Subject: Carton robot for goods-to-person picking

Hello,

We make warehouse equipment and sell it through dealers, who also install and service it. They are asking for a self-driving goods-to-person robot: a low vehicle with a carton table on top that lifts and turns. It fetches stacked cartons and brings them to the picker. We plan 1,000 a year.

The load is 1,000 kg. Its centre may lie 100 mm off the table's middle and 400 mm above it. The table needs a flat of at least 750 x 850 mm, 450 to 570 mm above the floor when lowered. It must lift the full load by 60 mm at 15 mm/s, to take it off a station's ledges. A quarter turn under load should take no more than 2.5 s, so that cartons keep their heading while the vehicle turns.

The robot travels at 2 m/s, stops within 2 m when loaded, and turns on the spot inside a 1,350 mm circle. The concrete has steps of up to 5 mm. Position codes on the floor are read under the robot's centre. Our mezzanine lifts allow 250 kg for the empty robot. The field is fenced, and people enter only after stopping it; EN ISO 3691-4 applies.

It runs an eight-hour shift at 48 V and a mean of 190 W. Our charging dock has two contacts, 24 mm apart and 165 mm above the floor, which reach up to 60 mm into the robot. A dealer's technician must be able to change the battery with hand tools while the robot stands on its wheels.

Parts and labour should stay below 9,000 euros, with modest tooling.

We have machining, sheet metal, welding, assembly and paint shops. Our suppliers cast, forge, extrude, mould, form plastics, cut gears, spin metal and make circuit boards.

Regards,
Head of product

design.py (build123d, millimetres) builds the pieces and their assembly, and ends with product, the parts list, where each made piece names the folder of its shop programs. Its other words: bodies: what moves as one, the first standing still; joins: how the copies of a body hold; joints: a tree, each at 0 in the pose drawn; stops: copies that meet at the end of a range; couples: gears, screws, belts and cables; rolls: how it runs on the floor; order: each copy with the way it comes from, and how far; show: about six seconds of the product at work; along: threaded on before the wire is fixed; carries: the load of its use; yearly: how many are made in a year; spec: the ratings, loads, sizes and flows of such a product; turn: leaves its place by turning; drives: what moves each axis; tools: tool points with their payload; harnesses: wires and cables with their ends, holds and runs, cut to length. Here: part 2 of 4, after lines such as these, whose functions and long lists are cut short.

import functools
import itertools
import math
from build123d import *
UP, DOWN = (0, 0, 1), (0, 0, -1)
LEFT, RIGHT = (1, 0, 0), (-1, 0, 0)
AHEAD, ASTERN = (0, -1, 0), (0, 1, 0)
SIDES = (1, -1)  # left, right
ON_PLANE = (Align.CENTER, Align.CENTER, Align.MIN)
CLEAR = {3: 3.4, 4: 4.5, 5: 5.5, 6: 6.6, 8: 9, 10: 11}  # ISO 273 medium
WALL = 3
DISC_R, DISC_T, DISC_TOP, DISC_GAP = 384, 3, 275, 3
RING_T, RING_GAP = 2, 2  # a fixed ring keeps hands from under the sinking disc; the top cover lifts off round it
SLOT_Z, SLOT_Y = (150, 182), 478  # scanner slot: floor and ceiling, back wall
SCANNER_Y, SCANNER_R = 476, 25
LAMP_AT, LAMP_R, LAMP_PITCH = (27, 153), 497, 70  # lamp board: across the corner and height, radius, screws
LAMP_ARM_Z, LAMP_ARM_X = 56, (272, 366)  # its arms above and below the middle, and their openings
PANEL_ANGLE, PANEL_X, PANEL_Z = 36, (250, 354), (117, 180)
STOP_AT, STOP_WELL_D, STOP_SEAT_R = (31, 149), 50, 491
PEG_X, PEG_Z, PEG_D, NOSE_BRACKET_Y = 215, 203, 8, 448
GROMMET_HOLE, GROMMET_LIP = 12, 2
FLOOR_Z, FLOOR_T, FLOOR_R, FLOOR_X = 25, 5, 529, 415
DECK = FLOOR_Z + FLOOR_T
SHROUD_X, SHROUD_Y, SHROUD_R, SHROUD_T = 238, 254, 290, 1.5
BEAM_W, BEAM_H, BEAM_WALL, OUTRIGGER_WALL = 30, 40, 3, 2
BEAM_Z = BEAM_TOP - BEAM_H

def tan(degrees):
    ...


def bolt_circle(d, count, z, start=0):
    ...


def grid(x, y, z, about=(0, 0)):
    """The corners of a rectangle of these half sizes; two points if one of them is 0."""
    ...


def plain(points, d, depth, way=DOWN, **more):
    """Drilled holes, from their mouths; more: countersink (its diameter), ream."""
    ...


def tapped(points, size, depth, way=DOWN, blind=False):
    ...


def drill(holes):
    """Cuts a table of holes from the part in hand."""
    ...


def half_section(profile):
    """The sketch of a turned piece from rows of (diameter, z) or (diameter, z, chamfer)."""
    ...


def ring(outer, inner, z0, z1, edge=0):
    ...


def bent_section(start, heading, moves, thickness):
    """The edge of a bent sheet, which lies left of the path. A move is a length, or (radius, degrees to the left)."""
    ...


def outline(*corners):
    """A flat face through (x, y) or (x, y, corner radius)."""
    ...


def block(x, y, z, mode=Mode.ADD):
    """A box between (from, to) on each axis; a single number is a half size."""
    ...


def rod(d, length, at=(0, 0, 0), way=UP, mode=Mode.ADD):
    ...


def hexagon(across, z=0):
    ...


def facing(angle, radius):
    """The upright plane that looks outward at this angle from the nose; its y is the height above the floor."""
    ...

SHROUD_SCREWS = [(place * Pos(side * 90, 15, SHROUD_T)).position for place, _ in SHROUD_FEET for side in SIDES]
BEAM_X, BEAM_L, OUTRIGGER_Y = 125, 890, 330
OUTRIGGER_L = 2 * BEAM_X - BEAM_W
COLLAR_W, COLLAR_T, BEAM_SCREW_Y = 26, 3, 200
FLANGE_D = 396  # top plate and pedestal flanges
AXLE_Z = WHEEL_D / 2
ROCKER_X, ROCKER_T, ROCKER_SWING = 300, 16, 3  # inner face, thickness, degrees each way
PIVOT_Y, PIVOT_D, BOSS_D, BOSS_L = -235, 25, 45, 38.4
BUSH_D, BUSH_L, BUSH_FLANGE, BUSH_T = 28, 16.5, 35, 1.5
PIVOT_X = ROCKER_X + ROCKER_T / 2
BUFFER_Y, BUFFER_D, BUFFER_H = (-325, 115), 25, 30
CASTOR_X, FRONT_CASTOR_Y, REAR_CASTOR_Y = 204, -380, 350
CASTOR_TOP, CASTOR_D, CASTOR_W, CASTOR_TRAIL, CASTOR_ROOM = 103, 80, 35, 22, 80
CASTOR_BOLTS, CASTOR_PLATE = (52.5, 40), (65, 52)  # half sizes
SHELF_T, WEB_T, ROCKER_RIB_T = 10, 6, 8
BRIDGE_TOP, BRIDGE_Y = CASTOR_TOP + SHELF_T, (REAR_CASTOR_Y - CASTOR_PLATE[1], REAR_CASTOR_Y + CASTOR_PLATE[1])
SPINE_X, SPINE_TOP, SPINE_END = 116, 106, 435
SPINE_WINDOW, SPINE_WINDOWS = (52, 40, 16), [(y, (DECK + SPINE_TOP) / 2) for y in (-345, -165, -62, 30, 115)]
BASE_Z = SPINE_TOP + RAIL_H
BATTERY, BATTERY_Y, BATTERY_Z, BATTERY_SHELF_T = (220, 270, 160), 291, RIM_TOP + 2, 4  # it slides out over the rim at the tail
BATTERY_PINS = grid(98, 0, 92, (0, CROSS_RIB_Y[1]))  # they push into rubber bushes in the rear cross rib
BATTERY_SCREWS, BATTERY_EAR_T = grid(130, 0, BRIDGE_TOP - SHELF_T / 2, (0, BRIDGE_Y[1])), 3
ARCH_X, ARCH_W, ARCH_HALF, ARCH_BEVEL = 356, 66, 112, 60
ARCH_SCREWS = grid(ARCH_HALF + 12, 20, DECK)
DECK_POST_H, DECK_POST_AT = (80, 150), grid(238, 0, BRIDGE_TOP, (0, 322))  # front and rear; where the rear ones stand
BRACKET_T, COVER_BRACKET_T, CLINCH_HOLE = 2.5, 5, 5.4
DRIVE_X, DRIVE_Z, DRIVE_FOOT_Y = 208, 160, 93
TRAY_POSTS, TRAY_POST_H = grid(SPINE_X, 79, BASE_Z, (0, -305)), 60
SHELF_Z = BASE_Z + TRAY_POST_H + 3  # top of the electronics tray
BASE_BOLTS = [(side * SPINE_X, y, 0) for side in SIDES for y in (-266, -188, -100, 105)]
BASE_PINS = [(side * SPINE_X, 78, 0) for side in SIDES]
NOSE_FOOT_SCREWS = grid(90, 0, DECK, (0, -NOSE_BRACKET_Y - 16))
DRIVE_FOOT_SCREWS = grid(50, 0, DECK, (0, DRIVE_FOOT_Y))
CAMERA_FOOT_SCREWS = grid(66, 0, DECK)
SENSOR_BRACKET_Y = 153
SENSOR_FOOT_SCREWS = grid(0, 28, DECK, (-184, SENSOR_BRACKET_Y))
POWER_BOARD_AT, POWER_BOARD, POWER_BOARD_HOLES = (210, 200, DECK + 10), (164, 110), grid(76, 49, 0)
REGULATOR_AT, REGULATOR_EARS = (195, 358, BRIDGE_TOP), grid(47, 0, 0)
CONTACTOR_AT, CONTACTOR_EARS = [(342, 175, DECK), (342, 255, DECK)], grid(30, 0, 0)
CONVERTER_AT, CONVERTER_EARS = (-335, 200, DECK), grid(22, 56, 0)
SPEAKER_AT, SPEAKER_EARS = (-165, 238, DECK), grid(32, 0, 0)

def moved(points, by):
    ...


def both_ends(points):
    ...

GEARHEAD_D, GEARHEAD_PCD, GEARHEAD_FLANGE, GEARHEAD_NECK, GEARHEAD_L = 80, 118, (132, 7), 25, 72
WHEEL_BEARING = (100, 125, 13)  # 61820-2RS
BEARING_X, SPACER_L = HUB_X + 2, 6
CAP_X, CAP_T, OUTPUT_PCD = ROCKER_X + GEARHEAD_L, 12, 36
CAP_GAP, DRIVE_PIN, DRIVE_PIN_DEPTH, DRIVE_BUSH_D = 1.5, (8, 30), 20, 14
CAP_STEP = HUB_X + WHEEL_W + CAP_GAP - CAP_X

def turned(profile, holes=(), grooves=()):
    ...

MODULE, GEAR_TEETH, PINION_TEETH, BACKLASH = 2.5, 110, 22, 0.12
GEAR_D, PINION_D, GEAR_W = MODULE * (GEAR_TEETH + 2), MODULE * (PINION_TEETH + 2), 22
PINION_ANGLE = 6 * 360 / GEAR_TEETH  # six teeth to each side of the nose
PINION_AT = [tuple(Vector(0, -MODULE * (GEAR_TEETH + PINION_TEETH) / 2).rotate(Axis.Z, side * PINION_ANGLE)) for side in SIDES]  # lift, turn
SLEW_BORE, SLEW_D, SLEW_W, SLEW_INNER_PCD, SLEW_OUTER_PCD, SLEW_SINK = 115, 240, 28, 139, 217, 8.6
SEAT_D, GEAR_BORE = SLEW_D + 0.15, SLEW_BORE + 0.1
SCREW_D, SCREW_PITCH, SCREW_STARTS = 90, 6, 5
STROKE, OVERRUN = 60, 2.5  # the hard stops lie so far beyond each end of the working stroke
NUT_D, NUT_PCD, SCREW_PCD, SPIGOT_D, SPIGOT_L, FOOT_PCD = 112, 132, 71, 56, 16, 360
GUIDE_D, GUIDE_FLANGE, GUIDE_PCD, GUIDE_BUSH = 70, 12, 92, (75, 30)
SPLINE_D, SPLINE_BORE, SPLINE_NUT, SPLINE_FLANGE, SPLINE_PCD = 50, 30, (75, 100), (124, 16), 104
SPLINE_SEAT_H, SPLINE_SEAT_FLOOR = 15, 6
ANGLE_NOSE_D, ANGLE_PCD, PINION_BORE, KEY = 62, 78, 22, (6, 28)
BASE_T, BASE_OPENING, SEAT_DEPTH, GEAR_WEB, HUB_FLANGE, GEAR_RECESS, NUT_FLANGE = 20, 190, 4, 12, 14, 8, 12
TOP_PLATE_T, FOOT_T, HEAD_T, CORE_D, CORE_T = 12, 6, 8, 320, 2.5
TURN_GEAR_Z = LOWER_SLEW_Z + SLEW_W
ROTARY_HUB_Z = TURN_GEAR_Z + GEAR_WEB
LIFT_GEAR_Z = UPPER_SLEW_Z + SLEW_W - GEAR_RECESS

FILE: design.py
NUT_Z = LIFT_GEAR_Z + GEAR_W
TOP_PLATE_Z = DISC_TOP - DISC_T - TOP_PLATE_T
GUIDE_Z, SCREW_Z, END_COLLAR_T, GUIDE_PIN_Z, GUIDE_PIN_L = 110, 134, 8, 12, 65
SCREW_L, GUIDE_L = TOP_PLATE_Z - SCREW_Z, SCREW_Z + GUIDE_BUSH[1] + STROKE + OVERRUN + 1.5 - GUIDE_Z
SPLINE_NUT_Z = TOP_PLATE_Z + TOP_PLATE_T + SPLINE_SEAT_H
SPLINE_L = SPLINE_NUT_Z + SPLINE_NUT[1] + STROKE + OVERRUN - GUIDE_Z
TURN_PINION_L, LIFT_PINION_L, PINION_W = 37, NUT_Z + 2 - TURN_GEAR_Z, 26
CORE_H = BEAM_Z - HEAD_T - DISC_TOP - FOOT_T
SENSOR_X, SENSOR_Y, SENSOR_SHELF_Z = -145, (122, 149, 176), 236  # home, height, lower limit
SWITCH_FREE_D, HOME_NOTCH_R = 36, 27  # no metal comes nearer to the head of a non-flush M12 switch, IEC 60947-5-2
DOWELS, NUT_BOLTS, GUIDE_BOLTS = bolt_circle(FOOT_PCD, 2, 0), bolt_circle(NUT_PCD, 6, 0, 15), bolt_circle(GUIDE_PCD, 8, 0, 22.5)
SPLINE_BOLTS, COLLAR_BOLTS = bolt_circle(SPLINE_PCD, 4, 0, 22.5), bolt_circle((SPLINE_D + SPLINE_BORE) / 2, 6, 0, 30)
RIVET_NUT = (6, 9, 10)  # body, countersunk head, length
BEAM_BOLT_Y = (115, 138)
GUARD_POSTS, GUARD_POST_H = grid(100, 0, BASE_T, (0, 118)) + grid(SPINE_X, 0, BASE_T, (0, -144)), 110

LIFT_BASE_BORES = plain(moved(PINION_AT, (0, 0, BASE_T)), ANGLE_NOSE_D, BASE_T, countersink=ANGLE_NOSE_D + 1)
LIFT_BASE_HOLES = [
    *tapped(bolt_circle(SLEW_OUTER_PCD, 12, BASE_T - SEAT_DEPTH), 8, BASE_T - SEAT_DEPTH),
    *plain(moved(BASE_BOLTS, (0, 0, BASE_T)), CLEAR[10], BASE_T), *plain(moved(BASE_PINS, (0, 0, BASE_T)), 8.1, BASE_T), *tapped(GUARD_POSTS, 6, 13, blind=True),
    *plain([p for at in PINION_AT for p in moved(bolt_circle(ANGLE_PCD, 4, BASE_T), at)], CLEAR[6], BASE_T)]
TURN_GEAR = [(GEAR_BORE, 0, 0.5), (166, 0), (166, 2), (GEAR_D, 2), (GEAR_D, GEAR_W), (250, GEAR_W, 0.5), (250, GEAR_WEB), (GEAR_BORE, GEAR_WEB, 1)]
TURN_GEAR_HOLES = plain(bolt_circle(SLEW_INNER_PCD, 12, GEAR_WEB), CLEAR[8], GEAR_WEB) + plain(bolt_circle(SLEW_OUTER_PCD, 12, GEAR_WEB), 20, GEAR_WEB)
NUT_SEAT_D, LIFT_RIM_W = 156, GEAR_W - 2  # the rim lies below the nut's seat, which leaves room for a grease gun's coupler of 15
LIFT_GEAR = [(SLEW_D, 0, 1), (GEAR_D, 0), (GEAR_D, LIFT_RIM_W), (NUT_SEAT_D, LIFT_RIM_W), (NUT_SEAT_D, GEAR_W), (NUT_D, GEAR_W, 1), (NUT_D, GEAR_RECESS + 2, 0.5),
             (190, GEAR_RECESS + 2), (190, GEAR_RECESS), (SLEW_D, GEAR_RECESS)]
LIFT_GEAR_HOLES = [
    *tapped(bolt_circle(SLEW_OUTER_PCD, 12, LIFT_RIM_W), 8, LIFT_RIM_W - GEAR_RECESS), *tapped(moved(NUT_BOLTS, (0, 0, GEAR_W)), 8, GEAR_WEB),
    *plain(bolt_circle(SLEW_INNER_PCD, 12, GEAR_W), 14.5, GEAR_WEB)]  # the hub's screws go in through these
HUB_FIT = SLEW_BORE - 0.02
HUB_FLOOR = SCREW_Z - OVERRUN - ROTARY_HUB_Z
ROTARY_HUB = [(GUIDE_D, GUIDE_Z - ROTARY_HUB_Z, 1), (110, GUIDE_Z - ROTARY_HUB_Z, 1), (110, -42), (HUB_FIT, -39), (HUB_FIT, 0), (164, 0, 0.5), (164, HUB_FLANGE, 0.5), (HUB_FIT, HUB_FLANGE),
              (HUB_FIT, HUB_FLANGE + 5, 1), (SCREW_D + 4, HUB_FLANGE + 5, 1), (SCREW_D + 4, HUB_FLOOR), (GUIDE_D, HUB_FLOOR)]
ROTARY_HUB_HOLES = plain(bolt_circle(SLEW_INNER_PCD, 12, HUB_FLANGE), CLEAR[8], HUB_FLANGE)
ROTARY_HUB_THREADS = tapped(moved(GUIDE_BOLTS, (0, 0, GUIDE_Z - ROTARY_HUB_Z)), 8, 15, UP, blind=True)
NUT_SLEEVE = 35
SCREW_LEAD, THREAD_ANGLE, THREAD_ROOT = SCREW_PITCH * SCREW_STARTS, 30, 2.1  # Tr 90 x 30 P6, ISO 2904
SCREW_THREAD = (SCREW_D, SCREW_D - SCREW_PITCH - 1, 0)  # diameter of crest and root, height of a groove on +x
NUT_THREAD = (SCREW_D - SCREW_PITCH, SCREW_D + 1, (SCREW_Z + SCREW_PITCH / 2 - NUT_Z) % SCREW_PITCH)
LIFT_NUT = [(NUT_THREAD[0], -NUT_SLEEVE, 4), (NUT_D - 0.04, -NUT_SLEEVE, 1), (NUT_D - 0.04, 0), (150, 0, 0.5), (150, NUT_FLANGE, 0.5), (NUT_THREAD[0], NUT_FLANGE, 4)]
LIFT_NUT_HOLES = plain(moved(NUT_BOLTS, (0, 0, NUT_FLANGE)), CLEAR[8], NUT_FLANGE)
NIPPLE_AT = (75, 0, NUT_FLANGE / 2)
GREASE_WAY = plain([NIPPLE_AT], 5, 35, RIGHT, tap=6, tap_depth=8, blind=True)
SCREW_ROOM = GUIDE_Z + GUIDE_L + OVERRUN + 1.5 - SCREW_Z
LIFT_SCREW = [(GUIDE_BUSH[0], 0, 0.5), (SCREW_D, 0, 4), (SCREW_D, SCREW_L, 4), (SPIGOT_D - 0.04, SCREW_L), (SPIGOT_D - 0.04, SCREW_L + SPIGOT_L, 0.5), (SPLINE_D + 1, SCREW_L + SPIGOT_L, 0.5), (SPLINE_D + 1, SCREW_ROOM),
              (GUIDE_D + 1, SCREW_ROOM), (GUIDE_D + 1, GUIDE_BUSH[1] + 0.5), (GUIDE_BUSH[0], GUIDE_BUSH[1] + 0.5)]
LIFT_SCREW_HOLES = tapped(bolt_circle(SCREW_PCD, 8, SCREW_L), 8, 14, blind=True)
GREASE_GROOVE = [(SCREW_THREAD[1] - 1, NUT_Z + NIPPLE_AT[2] - SCREW_Z - 1.5, 3)]  # with the table down, it leads the nipple's grease to all starts
GUIDE_FIT = GUIDE_D - 0.06
GUIDE_BAR = [(SPLINE_D - 6, -GUIDE_FLANGE, 0.5), (110, -GUIDE_FLANGE, 0.5), (110, 0, 0.5), (GUIDE_FIT, 0), (GUIDE_FIT, GUIDE_L, 1), (SPLINE_D - 0.04, GUIDE_L, 1), (SPLINE_D - 0.04, 0), (SPLINE_D - 6, 0)]
GUIDE_BAR_HOLES = plain(moved(GUIDE_BOLTS, (0, 0, -GUIDE_FLANGE)), CLEAR[8], GUIDE_FLANGE, UP)
GUIDE_PIN_HOLE = plain([(0, -GUIDE_D / 2, GUIDE_PIN_Z)], 8, GUIDE_D, ASTERN)
SPLINE_SEAT = [(SPIGOT_D, 0, 0.5), (132, 0, 0.5), (132, SPLINE_SEAT_H + 3, 0.5), (SPLINE_FLANGE[0] + 0.04, SPLINE_SEAT_H + 3, 0.5), (SPLINE_FLANGE[0] + 0.04, SPLINE_SEAT_H), (86, SPLINE_SEAT_H), (86, SPLINE_SEAT_FLOOR), (SPIGOT_D, SPLINE_SEAT_FLOOR)]
SPLINE_SEAT_HOLES = plain(bolt_circle(SCREW_PCD, 8, 0), CLEAR[8], SPLINE_SEAT_FLOOR, UP) + tapped(SPLINE_BOLTS, 10, SPLINE_SEAT_H, UP)
END_COLLAR = ring(SPLINE_NUT[0], 20, 0, END_COLLAR_T, 0.3)  # its screws bear 70 kN; the turn drive's peak makes 46 through the thread
END_COLLAR_HOLES = plain(moved(COLLAR_BOLTS, (0, 0, END_COLLAR_T)), CLEAR[5], END_COLLAR_T, countersink=11.2)
TURN_PINION = [(PINION_BORE, 0, 0.5), (PINION_D, 0), (PINION_D, PINION_W), (42, PINION_W), (42, TURN_PINION_L, 0.5), (PINION_BORE, TURN_PINION_L, 0.5)]
LIFT_PINION = [(PINION_BORE, 0, 0.5), (42, 0, 0.5), (42, LIFT_PINION_L - PINION_W), (PINION_D, LIFT_PINION_L - PINION_W), (PINION_D, LIFT_PINION_L), (PINION_BORE, LIFT_PINION_L, 0.5)]
KEYWAY_TO = PINION_BORE / 2 + 2.8  # DIN 6885
TOP_PLATE_BORES = plain([(0, 0, 0)], SPIGOT_D, TOP_PLATE_T, UP, countersink=SPIGOT_D + 1.2)
TOP_PLATE_HOLES = [*plain(bolt_circle(SCREW_PCD, 8, 0), CLEAR[8], TOP_PLATE_T, UP), *tapped(bolt_circle(FOOT_PCD, 8, 0, 22.5), 10, TOP_PLATE_T, UP), *plain(DOWELS, 8, TOP_PLATE_T, UP)]
DISC_NUTS = both_ends([(p.X, p.Y, 0) for p in SHROUD_SCREWS])
HEAD_FLANGE_HOLES = tapped([p for y in BEAM_BOLT_Y for p in grid(BEAM_X, y, HEAD_T)], 8, HEAD_T)
TABLE_BEAM_HOLES = [
    *plain([p for y in BEAM_BOLT_Y for p in grid(0, y, 0)], CLEAR[8], BEAM_WALL, UP), *plain([p for y in BEAM_BOLT_Y for p in grid(0, y, BEAM_H)], 14, BEAM_WALL),
    *plain(grid(0, SHROUD_Y + COLLAR_W / 2, 0), RIVET_NUT[0], BEAM_WALL, UP, countersink=RIVET_NUT[1]), *plain(grid(0, BEAM_SCREW_Y, BEAM_H), RIVET_NUT[0], BEAM_WALL, countersink=RIVET_NUT[1])]
OUTRIGGER_HOLES = plain([(0, 0, 0)], RIVET_NUT[0], OUTRIGGER_WALL, UP, countersink=RIVET_NUT[1])
BEAM_CORNER = 4


def gear_face(teeth):
    """Involute spur teeth of 20 degrees, with a tooth on +x."""
    pitch = MODULE * teeth / 2
    base, root, tip = pitch * math.cos(math.radians(20)), pitch - 1.25 * MODULE, pitch + MODULE + 0.1

    def point(r, side, k):
        roll = [math.sqrt(max(q / base, 1) ** 2 - 1) for q in (pitch, r)]
        half = (math.pi * MODULE / 2 - BACKLASH) / (2 * pitch) + roll[0] - math.atan(roll[0]) - roll[1] + math.atan(roll[1])
        return Vector(r, 0).rotate(Axis.Z, 360 * k / teeth + side * math.degrees(half))

    foot, edges = max(base, root), []
    for k in range(teeth):
        for side in SIDES:
            edges.append(Edge.make_three_point_arc(*(point(r, side, k) for r in (foot, (foot + tip) / 2, tip))))
            if foot > root:
                edges.append(Edge.make_line(point(root, side, k), point(foot, side, k)))
        edges += [Edge.make_line(point(tip, -1, k), point(tip, 1, k)), Edge.make_line(point(root, 1, k), point(root, -1, k + 1))]
    return Face(Wire(edges))


def make_lift_base():
    with BuildPart() as base:
        with BuildSketch():
            add(outline((-130, -282, 12), (130, -282, 12), (130, 130, 12), (-130, 130, 12)))  # its front is the strut between the rockers' pivots
            with Locations((0, -230)):
                RectangleRounded(180, 50, 20, mode=Mode.SUBTRACT)
            with Locations(*[(x + math.copysign(10, x), y) for x, y, _ in TRAY_POSTS[1::2]]):
                SlotOverall(40, 20, mode=Mode.SUBTRACT)
            Circle(BASE_OPENING / 2, mode=Mode.SUBTRACT)
        extrude(amount=BASE_T)
        revolve(half_section([(0, BASE_T - SEAT_DEPTH), (SEAT_D, BASE_T - SEAT_DEPTH), (SEAT_D, BASE_T - 0.5), (SEAT_D + 1, BASE_T), (0, BASE_T)]), Axis.Z, mode=Mode.SUBTRACT)
        drill(LIFT_BASE_BORES + LIFT_BASE_HOLES)
    return base.part


def toothed(profile, teeth, holes=()):
    with BuildPart() as gear:
        revolve(half_section(profile), Axis.Z)
        extrude(gear_face(teeth), 100, UP, both=True, mode=Mode.INTERSECT)
        if holes:
            drill(holes)
        else:
            block((0, KEYWAY_TO), KEY[0] / 2, 100, Mode.SUBTRACT)
    return gear.part


def make_turn_gear():
    return toothed(TURN_GEAR, GEAR_TEETH, TURN_GEAR_HOLES)


def make_lift_gear():
    return toothed(LIFT_GEAR, GEAR_TEETH, LIFT_GEAR_HOLES)


def make_turn_pinion():
    return toothed(TURN_PINION, PINION_TEETH)


def make_lift_pinion():
    return toothed(LIFT_PINION, PINION_TEETH)


def make_rotary_hub():
    return turned(ROTARY_HUB, ROTARY_HUB_HOLES + ROTARY_HUB_THREADS)


def make_guide_bar():
    return turned(GUIDE_BAR, GUIDE_BAR_HOLES + GUIDE_PIN_HOLE)


def make_spline_seat():
    return turned(SPLINE_SEAT, SPLINE_SEAT_HOLES)


def make_end_collar():
    return turned(END_COLLAR, END_COLLAR_HOLES)


def cut_thread(crest, root, phase, low, high):
    """Cuts the right-handed grooves of all starts from the part in hand, every other turn at once."""
    mouth = crest + math.copysign(0.6, crest - root)
    half = THREAD_ROOT / 2 + abs(mouth - root) / 2 * tan(THREAD_ANGLE / 2)
    section = half_section([(root, -THREAD_ROOT / 2), (mouth, -half), (mouth, half), (root, THREAD_ROOT / 2)])
    groove = Solid.sweep(section, Edge.make_helix(SCREW_LEAD, SCREW_LEAD, root / 2), is_frenet=True)
    steps = range(math.floor((low - SCREW_LEAD - phase) / SCREW_PITCH), math.ceil((high - phase) / SCREW_PITCH) + 1)
    for odd in (0, 1):
        add([Pos(0, 0, phase + k * SCREW_PITCH) * groove for k in steps if k // SCREW_STARTS % 2 == odd], mode=Mode.SUBTRACT)


def make_lift_nut():
    with BuildPart() as nut:
        revolve(half_section(LIFT_NUT), Axis.Z)
        cut_thread(*NUT_THREAD, -NUT_SLEEVE, NUT_FLANGE)
        drill(LIFT_NUT_HOLES + GREASE_WAY)
    return nut.part


def make_lift_screw():
    with BuildPart() as screw:
        add(turned(LIFT_SCREW, grooves=GREASE_GROOVE))
        cut_thread(*SCREW_THREAD, 0, SCREW_L)
        drill(LIFT_SCREW_HOLES)
    return screw.part


def make_top_plate():
    with BuildPart() as plate:
        with BuildSketch():
            Circle(FLANGE_D / 2)
            with PolarLocations(124, 8):
                Circle(22, mode=Mode.SUBTRACT)
            with Locations(Vector(SENSOR_X, SENSOR_Y[0]).normalized() * FLANGE_D / 2):  # the home switch finds this notch
                Circle(HOME_NOTCH_R, mode=Mode.SUBTRACT)
        extrude(amount=TOP_PLATE_T)
        drill(TOP_PLATE_BORES + TOP_PLATE_HOLES)
    return plate.part


def make_disc():
    with BuildPart() as disc:
        revolve(half_section(ring(2 * DISC_R, CORE_D - 20, 0, DISC_T)), Axis.Z)
        drill(plain(bolt_circle(FOOT_PCD, 8, 0, 22.5), CLEAR[10], DISC_T, UP) + plain(DOWELS, 8.3, DISC_T, UP) + plain(DISC_NUTS, CLINCH_HOLE, DISC_T, UP))
    return disc.part


def make_foot_flange():
    with BuildPart() as flange:
        revolve(half_section(ring(FLANGE_D, CORE_D - 20, 0, FOOT_T)), Axis.Z)
        drill(plain(bolt_circle(FOOT_PCD, 8, 0, 22.5), CLEAR[10], FOOT_T, UP) + plain(DOWELS, 8.3, FOOT_T, UP))
    return flange.part


def make_core_tube():
    return turned(ring(CORE_D, CORE_D - 2 * CORE_T, 0, CORE_H))


def make_head_flange():
    with BuildPart() as flange:
        revolve(half_section(ring(FLANGE_D, CORE_D - 20, 0, HEAD_T)), Axis.Z)
        drill(plain(bolt_circle(FOOT_PCD, 8, 0, 22.5), 18, HEAD_T, UP) + HEAD_FLANGE_HOLES)  # the key reaches the foot's screws through here
    return flange.part


def box_tube(length, wall, holes):
    with BuildPart() as tube:
        with BuildSketch(Plane.XZ):
            with Locations((0, BEAM_H / 2)):
                RectangleRounded(BEAM_W, BEAM_H, BEAM_CORNER)
                RectangleRounded(BEAM_W - 2 * wall, BEAM_H - 2 * wall, BEAM_CORNER - wall, mode=Mode.SUBTRACT)
        extrude(amount=length / 2, both=True)
        drill(holes)
    return tube.part


def make_table_beam():
    return box_tube(BEAM_L, BEAM_WALL, TABLE_BEAM_HOLES)


def make_outrigger():
    return box_tube(OUTRIGGER_L, OUTRIGGER_WALL, OUTRIGGER_HOLES)


# ---------------------------------------------------------------- brackets, trays and boards
BEND = 2 * BRACKET_T  # outside radius
FOLD_IN, FOLD_OUT = (BEND, 90), (BEND - BRACKET_T, -90)
SCANNER_Z = 94
GUARD_R, GUARD_X, GUARD_Y, GUARD_Z, GUARD_T = 420, 394, 416, BRIDGE_TOP + DECK_POST_H[1], 2
DECK_SCREWS = [(x, y, GUARD_Z) for x, y, _ in TRAY_POSTS[::2] + DECK_POST_AT]
NIP_GUARD_Z, WIPER = BASE_Z + BASE_T + GUARD_POST_H, (110, 5)
SCANNER_SCREWS = [(x, -NOSE_BRACKET_Y, SCANNER_Z + 25 + z) for x, z, _ in grid(20, 14, 0)]
GROMMETS = grid(PEG_X, 0, PEG_Z, (0, -NOSE_BRACKET_Y))
CAMERA_TOP, CAMERA_SCREWS = 86, grid(18, 14, 0)
DRIVE_EARS, COMPUTER_EARS, SAFETY_EARS = grid(40, 64, 0, (0, -10)), grid(40, 62, 0), grid(32, 62, 0)
MAIN_BOARD_AT, MAIN_BOARD, MAIN_BOARD_HOLES = (0, -305, SHELF_Z + 10), (150, 100), grid(69, 44, 0)
COMPUTER_AT, SAFETY_AT = (152, -305, SHELF_Z), (-152, -305, SHELF_Z)
LAMP_BOARD_W, LAMP_ARM, LAMP_BOARD_HOLES = 20, (140, 10), grid(0, LAMP_PITCH / 2, 0)
BOARD_T, BOARD_CORNER, BOARD_HOLE = 1.6, 3, 3.2
ELECTRONICS_TRAY_NUTS = moved(COMPUTER_EARS, COMPUTER_AT) + moved(SAFETY_EARS, SAFETY_AT)
ELECTRONICS_TRAY_HOLES = tapped(moved(MAIN_BOARD_HOLES, (*MAIN_BOARD_AT[:2], SHELF_Z)), 3, 3)


def make_nose_bracket():
    """Carries the scanner at the nose and the charging port at the tail, and holds the top of the fascia."""
    arm, top = PEG_Z - 12, PEG_Z + 12
    with BuildPart() as bracket:
        section = bent_section((-NOSE_BRACKET_Y - 27, DECK), 0, [27 + BRACKET_T - BEND, FOLD_IN, top - DECK - BEND], BRACKET_T)
        extrude(Plane.YZ * section, PEG_X + 12, both=True)
        with BuildSketch(Plane.XZ.offset(NOSE_BRACKET_Y - 10)):
            for side in SIDES:
                add(outline((side * 115, 0), (side * 300, 0), (side * 300, arm), (side * 115, arm, 15)))
            with Locations(*grid(68, 0, 0, (0, 120))):
                RectangleRounded(50, 120, 15)
        extrude(amount=50, mode=Mode.SUBTRACT)
        drill(plain(NOSE_FOOT_SCREWS, CLEAR[5], BRACKET_T, UP) + plain(SCANNER_SCREWS, CLEAR[4], BRACKET_T, ASTERN) + plain(GROMMETS, GROMMET_HOLE, BRACKET_T, ASTERN))
    return bracket.part


def make_drive_tray():
    with BuildPart() as tray:
        section = bent_section((-84, DRIVE_Z - BRACKET_T), 0, [157, FOLD_OUT, DRIVE_Z - DECK - 2 * BEND, FOLD_IN, 23], BRACKET_T)
        extrude(Plane.YZ * section, 73, both=True)
        drill(plain(DRIVE_FOOT_SCREWS, CLEAR[5], BRACKET_T, UP) + plain(moved(DRIVE_EARS, (0, 0, DRIVE_Z)), CLINCH_HOLE, BRACKET_T))
    return tray.part


def hat_section(foot, half, z, top):
    """A strap from one foot over the top to the other: feet out to foot, half its outer width, its underside z and top."""
    rise, toe = top + BRACKET_T - z - 2 * BEND, foot - half - BEND + BRACKET_T
    return Plane.XZ * bent_section((-foot, z), 0, [toe, FOLD_IN, rise, FOLD_OUT, 2 * (half - BEND), FOLD_OUT, rise, FOLD_IN, toe], BRACKET_T)


def make_camera_bracket():
    with BuildPart() as bracket:
        extrude(hat_section(75, 52, DECK, CAMERA_TOP), 22, both=True)
        drill(plain(CAMERA_FOOT_SCREWS + moved(CAMERA_SCREWS, (0, 0, CAMERA_TOP)), CLEAR[4], BRACKET_T, UP))
    return bracket.part


def make_wheel_arch():
    """Catches what the tyre throws up, and bears the side of the gear guard."""
    knee, setback = (BEND - BRACKET_T, -45), BEND * tan(22.5)
    leg = [22 - BEND + BRACKET_T, FOLD_IN, GUARD_Z - DECK - ARCH_BEVEL - BEND - setback, knee, math.sqrt(2) * ARCH_BEVEL - 2 * setback, knee]
    with BuildPart() as arch:
        section = bent_section((-ARCH_HALF - 22, DECK), 0, [*leg, 2 * (ARCH_HALF - ARCH_BEVEL - setback), *leg[::-1]], BRACKET_T)
        extrude(Plane.XZ * section, ARCH_W / 2, both=True)
        drill(plain(ARCH_SCREWS, CLEAR[5], BRACKET_T, UP))
    return arch.part


def make_sensor_bracket():
    with BuildPart() as bracket:
        section = bent_section((-193, DECK), 0, [22, FOLD_IN, SENSOR_SHELF_Z - DECK - 2 * BEND, FOLD_OUT, 32], BRACKET_T)
        extrude(Plane.XZ.offset(-SENSOR_BRACKET_Y) * section, 42, both=True)
        drill(plain(SENSOR_FOOT_SCREWS, CLEAR[4], BRACKET_T, UP) + plain([(SENSOR_X, y, SENSOR_SHELF_Z) for y in SENSOR_Y], 12.5, BRACKET_T))
    return bracket.part


def make_gear_guard():
    """It stands on four posts and the wheel arches, closes the opening round the top plate's way, and backs the top cover and the disc."""
    with BuildPart() as guard:
        with BuildSketch(Plane.XY.offset(GUARD_Z)):
            Circle(GUARD_R)
            Rectangle(2 * GUARD_X, 2 * GUARD_Y, mode=Mode.INTERSECT)
            Circle(FLANGE_D / 2 + 4, mode=Mode.SUBTRACT)
            with Locations((SENSOR_X, SENSOR_Y[1])):
                SlotCenterToCenter(SENSOR_Y[2] - SENSOR_Y[0], SWITCH_FREE_D, rotation=90, mode=Mode.SUBTRACT)
        extrude(amount=GUARD_T)
        drill(plain(DECK_SCREWS, 7, GUARD_T, UP))
    return guard.part


def make_guard_ring():
    """Rolled from sheet and welded on the gear guard; its top is level with the raised disc."""
    bore = 2 * (DISC_R + DISC_GAP)
    return turned(ring(bore + 2 * RING_T, bore, 0, DISC_TOP + STROKE - GUARD_Z - GUARD_T))


def make_nip_guard():
    """Lies over both pairs of gears, keeps off them what falls past the disc, and carries the screw's wiper."""
    with BuildPart() as guard:
        with BuildSketch():
            add(outline((-152, -206, 50), (152, -206, 50), (152, 152, 110), (-152, 152, 110)))
            Circle(SCREW_D / 2 + 3, mode=Mode.SUBTRACT)
        extrude(amount=GUARD_T)
        drill(plain(moved(GUARD_POSTS, (0, 0, -BASE_T)), CLEAR[6], GUARD_T, UP))
    return guard.part


def make_screw_wiper():
    """The felt presses on the thread's crests."""
    return turned(ring(WIPER[0], SCREW_D - 0.6, 0, WIPER[1]))


def make_electronics_tray():
    with BuildPart() as tray:
        with BuildSketch(Plane.XY.offset(SHELF_Z - 3)):
            add(outline((-250, -212, 10), (-250, -345, 10), (-205, -405, 10), (205, -405, 10), (250, -345, 10), (250, -212, 10)))
        extrude(amount=3)
        drill(plain([(x, y, SHELF_Z) for x, y, _ in TRAY_POSTS], CLEAR[6], 3) + plain(ELECTRONICS_TRAY_NUTS, CLINCH_HOLE, 3) + ELECTRONICS_TRAY_HOLES)
    return tray.part


def board(size, holes):
    with BuildPart() as bare:
        with BuildSketch():
            RectangleRounded(*size, BOARD_CORNER)
        extrude(amount=BOARD_T)
        drill(plain(holes, BOARD_HOLE, BOARD_T, UP))
    return bare.part


def make_main_board():
    return board(MAIN_BOARD, MAIN_BOARD_HOLES)


def make_power_board():
    return board(POWER_BOARD, POWER_BOARD_HOLES)


def make_lamp_board():
    """C-shaped, like the light in front of it; turned half round, it serves the other corner."""
    x, tip, outer, inner = LAMP_BOARD_W / 2, -LAMP_ARM[0], LAMP_ARM_Z + LAMP_ARM[1] / 2, LAMP_ARM_Z - LAMP_ARM[1] / 2
    half = [(x, outer), (tip, outer), (tip, inner), (-x, inner)]
    with BuildPart() as bare:
        extrude(outline(*[(u, side * v, BOARD_CORNER) for side in SIDES for u, v in half[::side]]), BOARD_T)
        drill(plain(LAMP_BOARD_HOLES, BOARD_HOLE, BOARD_T, UP))
    return bare.part


# ---------------------------------------------------------------- bought units
MOTOR_SQUARE, MOTOR_PILOT, MOTOR_PCD, MOTOR_SHAFT, MOTOR_L, MOTOR_FLANGE = 80, 70, 90, 19, 140, 8  # 80 frame
MOTOR_LEADS = {"power": (0, 48, -96), "encoder": (0, 48, -124)}
MOTOR_BOLTS = bolt_circle(MOTOR_PCD, 4, 0, 45)
WHEEL_RATIO, ANGLE_RATIO = 15, 20
ANGLE_INPUT = Plane((0, -60, -43), x_dir=RIGHT, z_dir=ASTERN).location  # the motor's place on the right-angle gearhead
SHAFT_SHOULDER = TURN_GEAR_Z - BASE_Z
WHEEL_GEARHEAD_THREADS = tapped(moved(MOTOR_BOLTS, (0, 0, -GEARHEAD_NECK)), 6, 14, UP, blind=True)
WHEEL_OUTPUT_THREADS = tapped(bolt_circle(OUTPUT_PCD, 6, GEARHEAD_L), 6, 11, blind=True)
ANGLE_GEARHEAD_THREADS = tapped(bolt_circle(ANGLE_PCD, 4, 0), 6, 12, blind=True) + tapped([(ANGLE_INPUT * Pos(p)).position for p in MOTOR_BOLTS], 6, 14, ASTERN, blind=True)
ANGLE_OUTPUT_THREADS = tapped([(0, 0, SHAFT_SHOULDER + 36)], 8, 20, blind=True)
LOWER_INNER_THREADS = tapped(bolt_circle(SLEW_INNER_PCD, 12, SLEW_W), 8, SLEW_W)
SCANNER_THREADS = tapped(SCANNER_SCREWS, 4, 8, AHEAD, blind=True)
CAMERA_THREADS = tapped(CAMERA_SCREWS, 4, 8, blind=True)
RACEWAY_D, RACEWAYS = 6, [p for side in SIDES for p in bolt_circle(SPLINE_D + 3, 3, 0, side * 10)]
SPLINE_THREADS = tapped(moved(COLLAR_BOLTS, (0, 0, SPLINE_L)), 5, 14, blind=True)
CLAMP_SCREW = (13.8, 3, 13)
CLAMP_THREADS = tapped([(CLAMP_SCREW[0], -0.75, CLAMP_SCREW[2])], 4, 14, AHEAD)
PLUGS = {"XT60": (15.5, 8.2, 8), "XT90": (21, 10, 10), "SB50": (35.5, 16, 15), "Mega-Fit 2x3": (18.4, 13, 11), "RJ45": (11.7, 7, 13), "USB-A": (13, 6, 10), "JST VH 2": (8, 8.5, 8),
         **{f"Micro-Fit 2x{n}": (3 * n + 0.9, 6.9, 6) for n in range(1, 10)}}  # across, high, deep
POWER_PINS = {"XT60": (-3.6, 3.6), "XT90": (-5.45, 5.45), "SB50": (-7.9, 7.9)}
# Sockets of the units, in each unit's own frame: plug, middle of the mouth, the way out, the way along the pins.
SOCKETS = {
    "Battery": {"out": ("SB50", (BATTERY[0] / 2 + 3, 20, 105), LEFT, ASTERN), "charge": ("XT60", (BATTERY[0] / 2 + 3, 110, 105), LEFT, ASTERN), "can": ("Micro-Fit 2x2", (-BATTERY[0] / 2 - 3, -10, 105), RIGHT, ASTERN)},
    "Servo drive": {"encoder a": ("Micro-Fit 2x4", (-38, -70, 26), AHEAD, LEFT), "motor a": ("Mega-Fit 2x3", (-14, -70, 26), AHEAD, LEFT), "motor b": ("Mega-Fit 2x3", (14, -70, 26), AHEAD, LEFT),
                    "encoder b": ("Micro-Fit 2x4", (38, -70, 26), AHEAD, LEFT), "supply": ("XT90", (0, 50, 26), ASTERN, LEFT), "control": ("Micro-Fit 2x2", (0, -52, 45), UP, LEFT),
                    "safety": ("Micro-Fit 2x4", (0, 35, 45), UP, LEFT)},
    "Computer": {"scanner": ("RJ45", (8, -58, 18), AHEAD, LEFT), "camera": ("USB-A", (-12, 58, 18), ASTERN, LEFT), "link": ("Micro-Fit 2x2", (-36, -42, 33), UP, ASTERN)},
    "Safety controller": {"scanner": ("Micro-Fit 2x4", (-8, -58, 16), AHEAD, LEFT), "front": ("Micro-Fit 2x5", (20, -40, 31), UP, ASTERN), "rear": ("Micro-Fit 2x3", (-10, 20, 31), UP, LEFT), "link": ("Micro-Fit 2x2", (28, -5, 31), UP, ASTERN),
                          "left": ("Micro-Fit 2x9", (10, 58, 21), ASTERN, LEFT), "right": ("Micro-Fit 2x4", (-17, 58, 21), ASTERN, LEFT)},
    "Shunt regulator": {"bus": ("XT90", (0, -28, 18), AHEAD, LEFT)},
    "Converter": {"in": ("JST VH 2", (36, -30, 18), LEFT, ASTERN), "out": ("Micro-Fit 2x1", (36, 30, 18), LEFT, ASTERN)},
    "Contactor": {"coil": ("Micro-Fit 2x2", (0, 25, 30), ASTERN, LEFT)}}
CONTACTOR_H, CONTACTOR_STUDS = 56, grid(12, 0, 0)
CHARGE_CONTACTS = grid(12, 0, sum(SLOT_Z) / 2 - 1, (0, -SCANNER_Y - 12))
AERIAL_AT = grid(0, 44, 30, (36, 0))


def sockets(unit):
    for plug, mouth, out, row in SOCKETS[unit].values():
        wide, high, deep = PLUGS[plug]
        with Locations(Plane(mouth, x_dir=row, z_dir=out).location):
            block(wide / 2 + 1.8, high / 2 + 1.8, (-5, 0))
            block(wide / 2 + 0.3, high / 2 + 0.3, (-deep - 0.3, 0), Mode.SUBTRACT)
            for x in POWER_PINS.get(plug, ()):
                rod(3.5, deep, (x, 0, -0.5), DOWN)


def cased_unit(unit, size, ears, fins=0):
    """A box on a 3 mm base plate with screw holes."""
    middle = sum(p[1] for p in ears) / len(ears)
    with BuildPart() as case:
        with BuildSketch():
            with Locations((0, middle)):
                RectangleRounded(size[0], size[1], 4)
        extrude(amount=size[2])
        with Locations((0, middle)):
            block(max(size[0] / 2, ears[-1][0] + 6), max(size[1] / 2, ears[-1][1] - middle + 6), (0, 3))
            for k in range(fins):
                block((8 * k - 4 * fins + 2, 8 * k - 4 * fins + 6), size[1] / 2 - 24, (size[2] - 5, size[2]), Mode.SUBTRACT)
        drill(plain(ears, CLEAR[4], 3, UP))
        if unit:
            sockets(unit)
    return case.part


def make_servo_drive():
    return cased_unit("Servo drive", (100, 114, 42), DRIVE_EARS, 11)


def make_computer():
    with BuildPart() as computer:
        add(cased_unit("Computer", (96, 110, 30), COMPUTER_EARS, 10))
        for at in AERIAL_AT:  # Wi-Fi stub aerials
            rod(9, 34, at)
    return computer.part


def make_safety_controller():
    return cased_unit("Safety controller", (80, 110, 28), SAFETY_EARS)


def make_converter():
    return cased_unit("Converter", (66, 98, 32), CONVERTER_EARS, 7)


def make_contactor():
    with BuildPart() as contactor:
        add(cased_unit("Contactor", (46, 44, CONTACTOR_H), CONTACTOR_EARS))
        for at in CONTACTOR_STUDS:
            rod(6, CONTACTOR_H + 12, at)
            extrude(Pos(at) * hexagon(10, CONTACTOR_H + 1.2), 5, UP)
    return contactor.part

def make_stud_cap():
    with BuildPart() as cap:
        rod(14, 10)
        fillet(cap.edges().sort_by(Axis.Z)[-1], 2)
        extrude(hexagon(10), 9, UP, mode=Mode.SUBTRACT)
    return cap.part


def make_shunt_regulator():
    return cased_unit("Shunt regulator", (80, 50, 36), REGULATOR_EARS)


def make_speaker():
    with BuildPart() as speaker:
        add(cased_unit(None, (52, 52, 22), SPEAKER_EARS))
        revolve(half_section([(0, 19), (14, 17), (44, 21), (44, 22), (0, 22)]), Axis.Z, mode=Mode.SUBTRACT)
    return speaker.part


def make_battery():
    with BuildPart() as battery:
        Box(*BATTERY, align=ON_PLANE)
        fillet(battery.edges(), 4)
        with Locations((0, BATTERY[1] / 2, 110)):  # grip
            block(55, 14, 18, Mode.SUBTRACT)
            block(55, (-5, 0), 5)
        for point in moved(BATTERY_PINS, (0, GROMMET_LIP - BATTERY_Y, -BATTERY_Z)):
            with Locations(Plane(point, z_dir=AHEAD).location):
                add(Solid.revolve(half_section(ring(PEG_D, 0, -2, 12, 1)), 360, Axis.Z))
        ears = moved(BATTERY_SCREWS, (0, -BATTERY_Y, -BATTERY_Z))
        for x, y, z in ears:
            block((x / 2, x + math.copysign(7, x)), (y, y + BATTERY_EAR_T), (z - 15, z + 15))
        drill(plain(ears, 6, BATTERY_EAR_T, ASTERN))
        sockets("Battery")
    return battery.part


def make_scanner():
    with BuildPart() as scanner:
        block(30, (-NOSE_BRACKET_Y, -SCANNER_Y - 28), (SCANNER_Z, SLOT_Z[0] - 6))
        fillet(scanner.edges().filter_by(Axis.Z).group_by(Axis.Y)[0], 12)
        rod(2 * SCANNER_R, SLOT_Z[1] - 3 - SCANNER_Z, (0, -SCANNER_Y, SCANNER_Z))
        fillet(scanner.edges().sort_by(Axis.Z)[-1], 3)
        drill(SCANNER_THREADS)
    return scanner.part


def make_charge_port():
    with BuildPart() as port:
        block(30, (-NOSE_BRACKET_Y, -SCANNER_Y - 16), (SCANNER_Z, SLOT_Z[0] - 6))
        block(22, (-NOSE_BRACKET_Y, -SCANNER_Y - 12), (SCANNER_Z, SLOT_Z[1] - 3))
        with Locations(*CHARGE_CONTACTS):
            block(7, (0, 8), 11, Mode.SUBTRACT)
            block(8, (8, 10), 12, Mode.SUBTRACT)
        drill(SCANNER_THREADS)
    return port.part


def make_charge_contact():
    with BuildPart() as contact:
        block(7, (-3, 8), 11)
        block(8, (8, 10), 12)
        chamfer(contact.faces().sort_by(Axis.Y)[0].edges(), 1)
    return contact.part


def make_floor_camera():
    with BuildPart() as camera:
        block(25, 25, (-24, 0))
        rod(48, 30, way=DOWN)  # ring light
        rod(18, 38, way=DOWN)
        drill(CAMERA_THREADS)
    return camera.part


def make_barrel_sensor():
    return turned([(0, -54), (6, -54), (6, -50), (12, -50), (12, 0, 0.5), (0, 0)])


def make_motor():
    with BuildPart() as motor:
        block(MOTOR_SQUARE / 2, MOTOR_SQUARE / 2, (-MOTOR_L, 0))
        chamfer(motor.edges().filter_by(Axis.Z), 4)
        with Locations(*grid(MOTOR_SQUARE / 2, MOTOR_SQUARE / 2, 0)):
            block(14.5, 14.5, (-MOTOR_L, -MOTOR_FLANGE), Mode.SUBTRACT)
        for z in (-78, -110):  # joints of the brake and encoder housings
            with BuildSketch(Plane.XY.offset(z)):
                Rectangle(MOTOR_SQUARE, MOTOR_SQUARE)
                Rectangle(MOTOR_SQUARE - 2, MOTOR_SQUARE - 2, mode=Mode.SUBTRACT)
            extrude(amount=1, mode=Mode.SUBTRACT)
        rod(MOTOR_PILOT - 0.02, 3)
        for at, d in zip(MOTOR_LEADS.values(), (18, 12)):
            rod(d, 10, at, AHEAD)
        revolve(half_section([(0, -120.1), (19.1, -120.1), (19.1, -70.1), (45, -70.1), (45, -17.9), (19.1, -17.9), (19.1, 3), (0, 3)]), Axis.Z, mode=Mode.SUBTRACT)
        drill(plain(MOTOR_BOLTS, CLEAR[6], MOTOR_FLANGE))
    return motor.part


def make_rotor():
    return turned([(0, -120), (MOTOR_SHAFT, -120), (MOTOR_SHAFT, -70), (44, -70), (44, -18), (MOTOR_SHAFT, -18), (MOTOR_SHAFT, 35, 1), (0, 35)])


def input_room():
    """The motor's pilot, the room of the clamping hub, and the way in for its key."""
    with BuildPart() as room:
        revolve(half_section([(0, 0), (MOTOR_PILOT, 0), (MOTOR_PILOT, 4), (30, 4), (30, 7.9), (38.1, 7.9), (38.1, 40.1), (0, 40.1)]), Axis.Z)
        rod(8, 50, CLAMP_SCREW, ASTERN)
    return room.part


def make_gearhead_input():
    """The clamping hub and sun of either gearhead."""
    with BuildPart() as hub:
        revolve(half_section([(MOTOR_SHAFT, 8), (38, 8), (38, 40), (0, 40), (0, 36), (MOTOR_SHAFT, 36)]), Axis.Z)
        block((0, 20), 0.75, (8, 30), Mode.SUBTRACT)
        rod(7.4, 20, CLAMP_SCREW, ASTERN, Mode.SUBTRACT)
        drill(plain([CLAMP_SCREW], CLEAR[4], 3, AHEAD) + CLAMP_THREADS)
    return hub.part


def make_wheel_gearhead():
    flange_d, flange_t = GEARHEAD_FLANGE
    with BuildPart() as case:
        block(MOTOR_SQUARE / 2, MOTOR_SQUARE / 2, (-GEARHEAD_NECK, 0))
        chamfer(case.edges().filter_by(Axis.Z), 4)
        revolve(half_section([(0, -flange_t), (flange_d, -flange_t), (flange_d, 0), (GEARHEAD_D - 0.04, 0), (GEARHEAD_D - 0.04, GEARHEAD_L - 4, 1), (0, GEARHEAD_L - 4)]), Axis.Z)
        add(Pos(0, 0, -GEARHEAD_NECK) * input_room(), mode=Mode.SUBTRACT)
        revolve(half_section([(0, 15), (38.1, 15), (38.1, 15.9), (64.1, 15.9), (64.1, 56.1), (50.1, 56.1), (50.1, GEARHEAD_L), (0, GEARHEAD_L)]), Axis.Z, mode=Mode.SUBTRACT)
        drill(plain(bolt_circle(GEARHEAD_PCD, 8, 0, 22.5), CLEAR[6], flange_t) + WHEEL_GEARHEAD_THREADS)
    return case.part


def make_wheel_gearhead_output():
    return turned([(0, 15.2), (38, 15.2), (38, 16), (64, 16), (64, 56), (50, 56), (50, GEARHEAD_L), (19.96, GEARHEAD_L), (19.96, GEARHEAD_L + 4, 0.5), (0, GEARHEAD_L + 4)], WHEEL_OUTPUT_THREADS)


def make_angle_gearhead():
    with BuildPart() as case:
        block(45, 45, (-86, 0))
        chamfer(case.edges().filter_by(Axis.Z), 4)
        with Locations(ANGLE_INPUT):
            block(MOTOR_SQUARE / 2, MOTOR_SQUARE / 2, (0, 20))
        revolve(half_section([(0, 0), (ANGLE_NOSE_D - 0.04, 0), (ANGLE_NOSE_D - 0.04, SHAFT_SHOULDER - 4, 1), (0, SHAFT_SHOULDER - 4)]), Axis.Z)
        add(ANGLE_INPUT * input_room(), mode=Mode.SUBTRACT)
        revolve(half_section([(0, -60.1), (42.1, -60.1), (42.1, 25.1), (30.1, 25.1), (30.1, SHAFT_SHOULDER), (0, SHAFT_SHOULDER)]), Axis.Z, mode=Mode.SUBTRACT)
        drill(ANGLE_GEARHEAD_THREADS)
    return case.part


def make_key():
    with BuildPart() as key:
        with BuildSketch(Plane.YZ.offset(PINION_BORE / 2 - 3.5)):
            with Locations((0, SHAFT_SHOULDER + 18)):
                SlotOverall(KEY[1], KEY[0], rotation=90)
        extrude(amount=KEY[0])
    return key.part


def make_angle_gearhead_output():
    with BuildPart() as shaft:
        top = SHAFT_SHOULDER + 36
        revolve(half_section([(0, -60), (39, -60), (39, -20), (42, -20), (42, 25), (30, 25), (30, SHAFT_SHOULDER), (PINION_BORE - 0.02, SHAFT_SHOULDER), (PINION_BORE - 0.02, top, 1), (0, top)]), Axis.Z)
        add(make_key(), mode=Mode.SUBTRACT)
        drill(ANGLE_OUTPUT_THREADS)
    return shaft.part


def race(bore, outside, width, inner, holes=()):
    """One ring of a rolling bearing."""
    pitch = (bore + outside) / 2 + (-0.06 if inner else 0.06)
    edge = bore if inner else outside
    return turned([(edge, 0, 1), (pitch, 0), (pitch, 0.3 * width), (pitch + 0.4 * width, width / 2), (pitch, 0.7 * width), (pitch, width), (edge, width, 1)], holes)


def counterbored_race(inner, pcd, heads_at=SLEW_W):
    with BuildPart() as bearing:
        add(race(SLEW_BORE, SLEW_D, SLEW_W, inner, plain(bolt_circle(pcd, 12, SLEW_W), CLEAR[8], SLEW_W)))
        with Locations(*bolt_circle(pcd, 12, heads_at)):
            Cylinder(7, 2 * SLEW_SINK, mode=Mode.SUBTRACT)
    return bearing.part


def make_spline_shaft():
    with BuildPart() as shaft:
        revolve(half_section(ring(SPLINE_D, SPLINE_BORE, 0, SPLINE_L, 0.8)), Axis.Z)
        for at in moved(RACEWAYS, (0, 0, GUIDE_L)):
            rod(RACEWAY_D, SPLINE_L, at, mode=Mode.SUBTRACT)
        drill(SPLINE_THREADS + GUIDE_PIN_HOLE)
    return shaft.part


def make_spline_nut():
    with BuildPart() as nut:
        revolve(half_section([(0, 0), (SPLINE_FLANGE[0], 0, 1), SPLINE_FLANGE, (SPLINE_NUT[0], SPLINE_FLANGE[1]), (*SPLINE_NUT, 1), (0, SPLINE_NUT[1])]), Axis.Z)
        with BuildSketch():
            Circle(SPLINE_D / 2 + 0.02)
            with Locations(*RACEWAYS):
                Circle(RACEWAY_D / 2 - 0.02, mode=Mode.SUBTRACT)
        extrude(amount=SPLINE_NUT[1], mode=Mode.SUBTRACT)
        drill(plain(SPLINE_BOLTS, CLEAR[10], SPLINE_FLANGE[1], UP))
    return nut.part


def make_guide_bush():
    return turned(ring(GUIDE_BUSH[0] + 0.05, GUIDE_D, 0, GUIDE_BUSH[1], 0.6))


def make_grease_nipple():
    with BuildPart() as nipple:
        revolve(half_section([(0, -5.5), (6, -5.5, 0.5), (6, 3), (4.5, 6), (6.5, 8), (4.5, 10.5), (0, 10.5)]), Axis.Z)
        extrude(hexagon(7), 3, UP)
    return nipple.part


def make_castor_plate():
    with BuildPart() as plate:
        with BuildSketch(Plane.XY.offset(CASTOR_TOP - 6)):
            RectangleRounded(2 * CASTOR_PLATE[0], 2 * CASTOR_PLATE[1], 12)
        extrude(amount=6)
        revolve(half_section([(d, CASTOR_TOP - z) for d, z in ((50.1, 16), (76, 16), (76, 6), (62.1, 6), (62.1, 12.1), (50.1, 12.1))]), Axis.Z)
        drill(plain(grid(*CASTOR_BOLTS, CASTOR_TOP), CLEAR[8], 6))
    return plate.part


def make_castor_fork():
    with BuildPart() as fork:
        revolve(half_section([(d, CASTOR_TOP - z) for d, z in ((0, 21), (72, 21), (72, 16.1), (50, 16.1), (50, 12), (62, 12), (62, 6.1), (0, 6.1))]), Axis.Z)
        extrude(Plane.YZ * outline((-28, CASTOR_TOP - 20), (CASTOR_TRAIL - 12, 24, 10), (CASTOR_TRAIL + 17, 24, 14), (33, CASTOR_TOP - 20)), 8, both=True)
        rod(15.1, 20, (-10, CASTOR_TRAIL, CASTOR_D / 2), LEFT, Mode.SUBTRACT)
    return fork.part


def make_castor_wheels():
    face = 9 + CASTOR_W
    half = [(0, face - 2), (30, face - 2), (30, face - 10), (58, face - 10), (62, face), (CASTOR_D, face, 2), (CASTOR_D, 9, 2), (26, 9), (26, 8.1), (15, 8.1)]
    return turned(half + [(d, -z, *edge) for d, z, *edge in half[::-1]])


def make_bush():
    tight = BUSH_D + 0.05
    return turned([(PIVOT_D, BUSH_T - BUSH_L), (tight, BUSH_T - BUSH_L, 0.4), (tight, 0), (BUSH_FLANGE, 0), (BUSH_FLANGE, BUSH_T), (PIVOT_D, BUSH_T)])


def make_buffer():
    return turned([(0, -FLOOR_T), (6, -FLOOR_T), (6, 0), (BUFFER_D, 0), (BUFFER_D, BUFFER_H), (0, BUFFER_H)])


def circlip(groove, thick, lug):
    """DIN 471, sprung into its groove."""
    with BuildPart() as clip:
        with BuildSketch():
            with Locations((0, 0.15 * lug)):
                Circle(groove / 2 + 0.65 * lug)
            with Locations(*grid(lug, 0, 0, (0, -math.sqrt((groove / 2 + 0.45 * lug) ** 2 - lug**2)))):
                Circle(0.53 * lug)
                Circle(0.2 * lug, mode=Mode.SUBTRACT)
            Circle(groove / 2, mode=Mode.SUBTRACT)
            Rectangle(1.1 * lug, groove, align=(Align.CENTER, Align.MAX), mode=Mode.SUBTRACT)
        extrude(amount=thick)
    return clip.part


HEADS = {"ISO4762": {3: (5.5, 3, 2.5), 4: (7, 4, 3), 5: (8.5, 5, 4), 6: (10, 6, 5), 8: (13, 8, 6), 10: (16, 10, 8)}, "ISO7380": {4: (7.6, 2.2, 2.5), 5: (9.5, 2.75, 3), 6: (10.5, 3.3, 4), 8: (14, 4.4, 5)},
         "ISO10642": {3: (6.72, 1.86, 2), 4: (8.96, 2.48, 2.5), 5: (11.2, 3.1, 3)}, "TAPPING": {2.9: (5.5, 2.4, 2)}}  # diameter, height, key


@functools.cache
def screw(standard, size, length):
    head, high, key = HEADS[standard][size]
    shapes = {"ISO4762": [(size, 0), (head, 0), (head, high), (0, high)], "ISO10642": [(size, -high), (head, 0), (0, 0)]}
    profile = shapes.get(standard, [(size, 0), (head, 0), (head, 0.25 * high), (0.8 * head, 0.7 * high), (0.5 * head, high), (0, high)])
    with BuildPart() as fastener:
        revolve(half_section([(0, -length), (size, -length, 0.1 * size), *profile]), Axis.Z)
        extrude(hexagon(key, profile[-1][1]), 0.55 * high, DOWN, mode=Mode.SUBTRACT)
    return fastener.part


def hex_nut(size, across, high):
    with BuildPart() as nut:
        extrude(hexagon(across), high)
        rod(size, high, mode=Mode.SUBTRACT)
    return nut.part


def standoff(size, across, high, stud):
    with BuildPart() as post:
        extrude(hexagon(across), high)
        rod(size, stud, way=DOWN)
        rod(size, 2 * size + 1, (0, 0, high), DOWN, Mode.SUBTRACT)
    return post.part


def make_clinch_nut():
    return turned([(4, -0.9), (CLINCH_HOLE, -0.9), (CLINCH_HOLE, 0), (7.9, 0), (7.9, 2), (4, 2)])


def make_rivet_nut():
    body, head, length = RIVET_NUT
    return turned([(4, -length), (body, -length, 0.4), (body, (body - head) / 2), (head - 0.2, -0.1), (4.7, -0.1), (4.7, 4.5 - length), (4, 4.5 - length)])


def make_spring_pin(length=24):
    with BuildPart() as pin:
        revolve(half_section([(5, 0), (8.05, 0, 0.8), (8.05, length, 0.8), (5, length)]), Axis.Z)
        block((0, 5), 0.5, (0, length), Mode.SUBTRACT)
    return pin.part


def make_drive_pin():
    """Its grooved half grips in the hub."""
    d, length = DRIVE_PIN
    return turned([(0, 0), (d + 0.05, 0, 0.8), (d + 0.05, length / 2), (d, length / 2 + 1), (d, length, 0.8), (0, length)])


def make_drive_bush():
    return turned(ring(DRIVE_BUSH_D + 0.05, DRIVE_PIN[0] + 0.05, CAP_STEP, CAP_T, 0.4))


def make_grommet():
    back, lip = -BRACKET_T - GROMMET_LIP, GROMMET_HOLE + 2 * GROMMET_LIP
    return turned([(PEG_D, back, 0.4), (lip, back, 0.6), (lip, -BRACKET_T), (GROMMET_HOLE, -BRACKET_T), (GROMMET_HOLE, 0), (lip, 0), (lip, GROMMET_LIP, 0.6), (PEG_D, GROMMET_LIP, 0.4)])


def make_battery_bush():
    tight, lip = GROMMET_HOLE + 0.1, GROMMET_HOLE + 2 * GROMMET_LIP
    return turned([(PEG_D, -WEB_T), (tight, -WEB_T, 0.6), (tight, 0), (lip, 0), (lip, GROMMET_LIP, 0.6), (PEG_D, GROMMET_LIP, 1)])


def make_edge_trim():
    """A rubber channel, laid round a window of the spine that cables pass."""
    wide, high, corner = SPINE_WINDOW
    with BuildPart() as trim:
        for grow, z, thick, mode in ((3, -1.5, 1.5, Mode.ADD), (0, 0, WEB_T, Mode.ADD), (3, WEB_T, 1.5, Mode.ADD), (-1.5, -1.5, WEB_T + 3, Mode.SUBTRACT)):
            with BuildSketch(Plane.XY.offset(z)):
                RectangleRounded(wide + 2 * grow, high + 2 * grow, corner + grow)
            extrude(amount=thick, mode=mode)
    return trim.part


TIE_MOUNT = (19, 5)


def make_tie_mount():
    with BuildPart() as mount:
        block(TIE_MOUNT[0] / 2, TIE_MOUNT[0] / 2, (0, 1.5))
        block(5, 3, (0, TIE_MOUNT[1]))
        block(2.75, 4, (1.5, 3.7), Mode.SUBTRACT)
    return mount.part


# Stop button, 22 mm, with a 40 mm head and two contact blocks; push buttons, 19 mm.
STOP_TRAVEL, BUTTON_TRAVEL = 5, 2.5


def make_stop_body():
    return turned([(0, -13), (22, -13), (22, 0), (29.5, 0), (29.5, 11, 1), (18.2, 11), (18.2, 2), (0, 2)])


def make_stop_head():
    with BuildPart() as head:
        rod(40, 16, (0, 0, 23))
        fillet(head.edges().sort_by(Axis.Z)[-1], 5)
        rod(18, 20, (0, 0, 2 + STOP_TRAVEL))
    return head.part


def make_stop_contacts():
    with BuildPart() as contacts:
        block(14.75, 14.75, (-19, -13))
        with Locations(*grid(5, 0, 0)):
            block(4.85, 19, (-47, -19))
        with Locations(*grid(5, 19, -39)):
            Box(4.5, 12, 4.5, mode=Mode.SUBTRACT)
        with Locations(*grid(5, 14, -47)):
            Cylinder(3.25, 3, mode=Mode.SUBTRACT)
    return contacts.part


def make_button_body():
    with BuildPart() as body:
        revolve(half_section([(0, -30), (17, -30), (17, -16), (19, -16), (19, 0), (22, 0), (22, 2, 0.8), (14.7, 2), (14.7, -3 - BUTTON_TRAVEL), (0, -3 - BUTTON_TRAVEL)]), Axis.Z)
        with Locations(*grid(4.75, 0, 0)):
            block(0.25, 1.4, (-37, -30))
    return body.part


def make_button_cap():
    return turned([(0, -3), (14.5, -3), (14.5, 2.3, 0.3), (0, 2.3)])


def make_hole_plug():
    return turned([(16, -6), (19, -6), (19.9, -WALL - 0.6), (19.9, -WALL - 0.05), (19.1, -WALL - 0.05), (19.1, 0), (22, 0), (22, 1.6, 0.8), (0, 1.6), (0, 0), (16, 0)])


CARTON = (400, 600, 390)


def make_carton():
    with BuildPart() as carton:
        Box(*CARTON, align=ON_PLANE)
        chamfer(carton.edges(), 2)
        block(CARTON[0] / 2 - 3, CARTON[1] / 2 - 3, (3, CARTON[2] - 3), Mode.SUBTRACT)
        block(0.5, CARTON[1] / 2 - 3, (CARTON[2] - 3, CARTON[2]), Mode.SUBTRACT)  # the flaps meet here
    return carton.part


# ---------------------------------------------------------------- where the copies stand
def at(points, way=UP):
    return [Plane(p, z_dir=way).location for p in points]


def on(parents, children):
    return [parent * child for parent in parents for child in children]


def level(z):
    return [Pos(0, 0, z)]


def axles(x, y=0):
    """Left and right, so far from the middle plane, with z outward and y ahead."""
    return [Plane((side * x, y, AXLE_Z), x_dir=(0, 0, side), z_dir=(side, 0, 0)).location for side in SIDES]


def lengthwise(middles, thickness):
    return [Plane.YZ.offset(x - thickness / 2).location for x in middles]


def left_and_right(z, thickness):
    """A flat piece, and the same turned over for the right side."""
    return [Pos(0, 0, z), Location((0, 0, z + thickness), (0, 180, 0))]


HERE, ENDS, FLIP = [Location()], [Location(), Rot(0, 0, 180)], Rot(180, 0, 0)
SPINES = lengthwise((SPINE_X, -SPINE_X), WEB_T)
CASTORS = [Pos(side * CASTOR_X, y) for y in (FRONT_CASTOR_Y, REAR_CASTOR_Y) for side in SIDES]
ANGLE_GEARHEADS = at(moved(PINION_AT, (0, 0, BASE_Z)))
PINION_SHAFTS = [place * Rot(0, 0, 90 + side * PINION_ANGLE) for place, side in zip(ANGLE_GEARHEADS, SIDES)]
PINIONS = on(PINION_SHAFTS, level(SHAFT_SHOULDER))
MOTORS = axles(ROCKER_X - GEARHEAD_NECK) + on(ANGLE_GEARHEADS, [ANGLE_INPUT])  # left, right, lift, turn
WHEEL_BEARINGS = on(axles(BEARING_X), level(0) + level(WHEEL_BEARING[2] + SPACER_L))
PIVOTS = axles(PIVOT_X, PIVOT_Y)
STOPS = on(ENDS, [facing(PANEL_ANGLE, STOP_SEAT_R).location * Pos(*STOP_AT)])
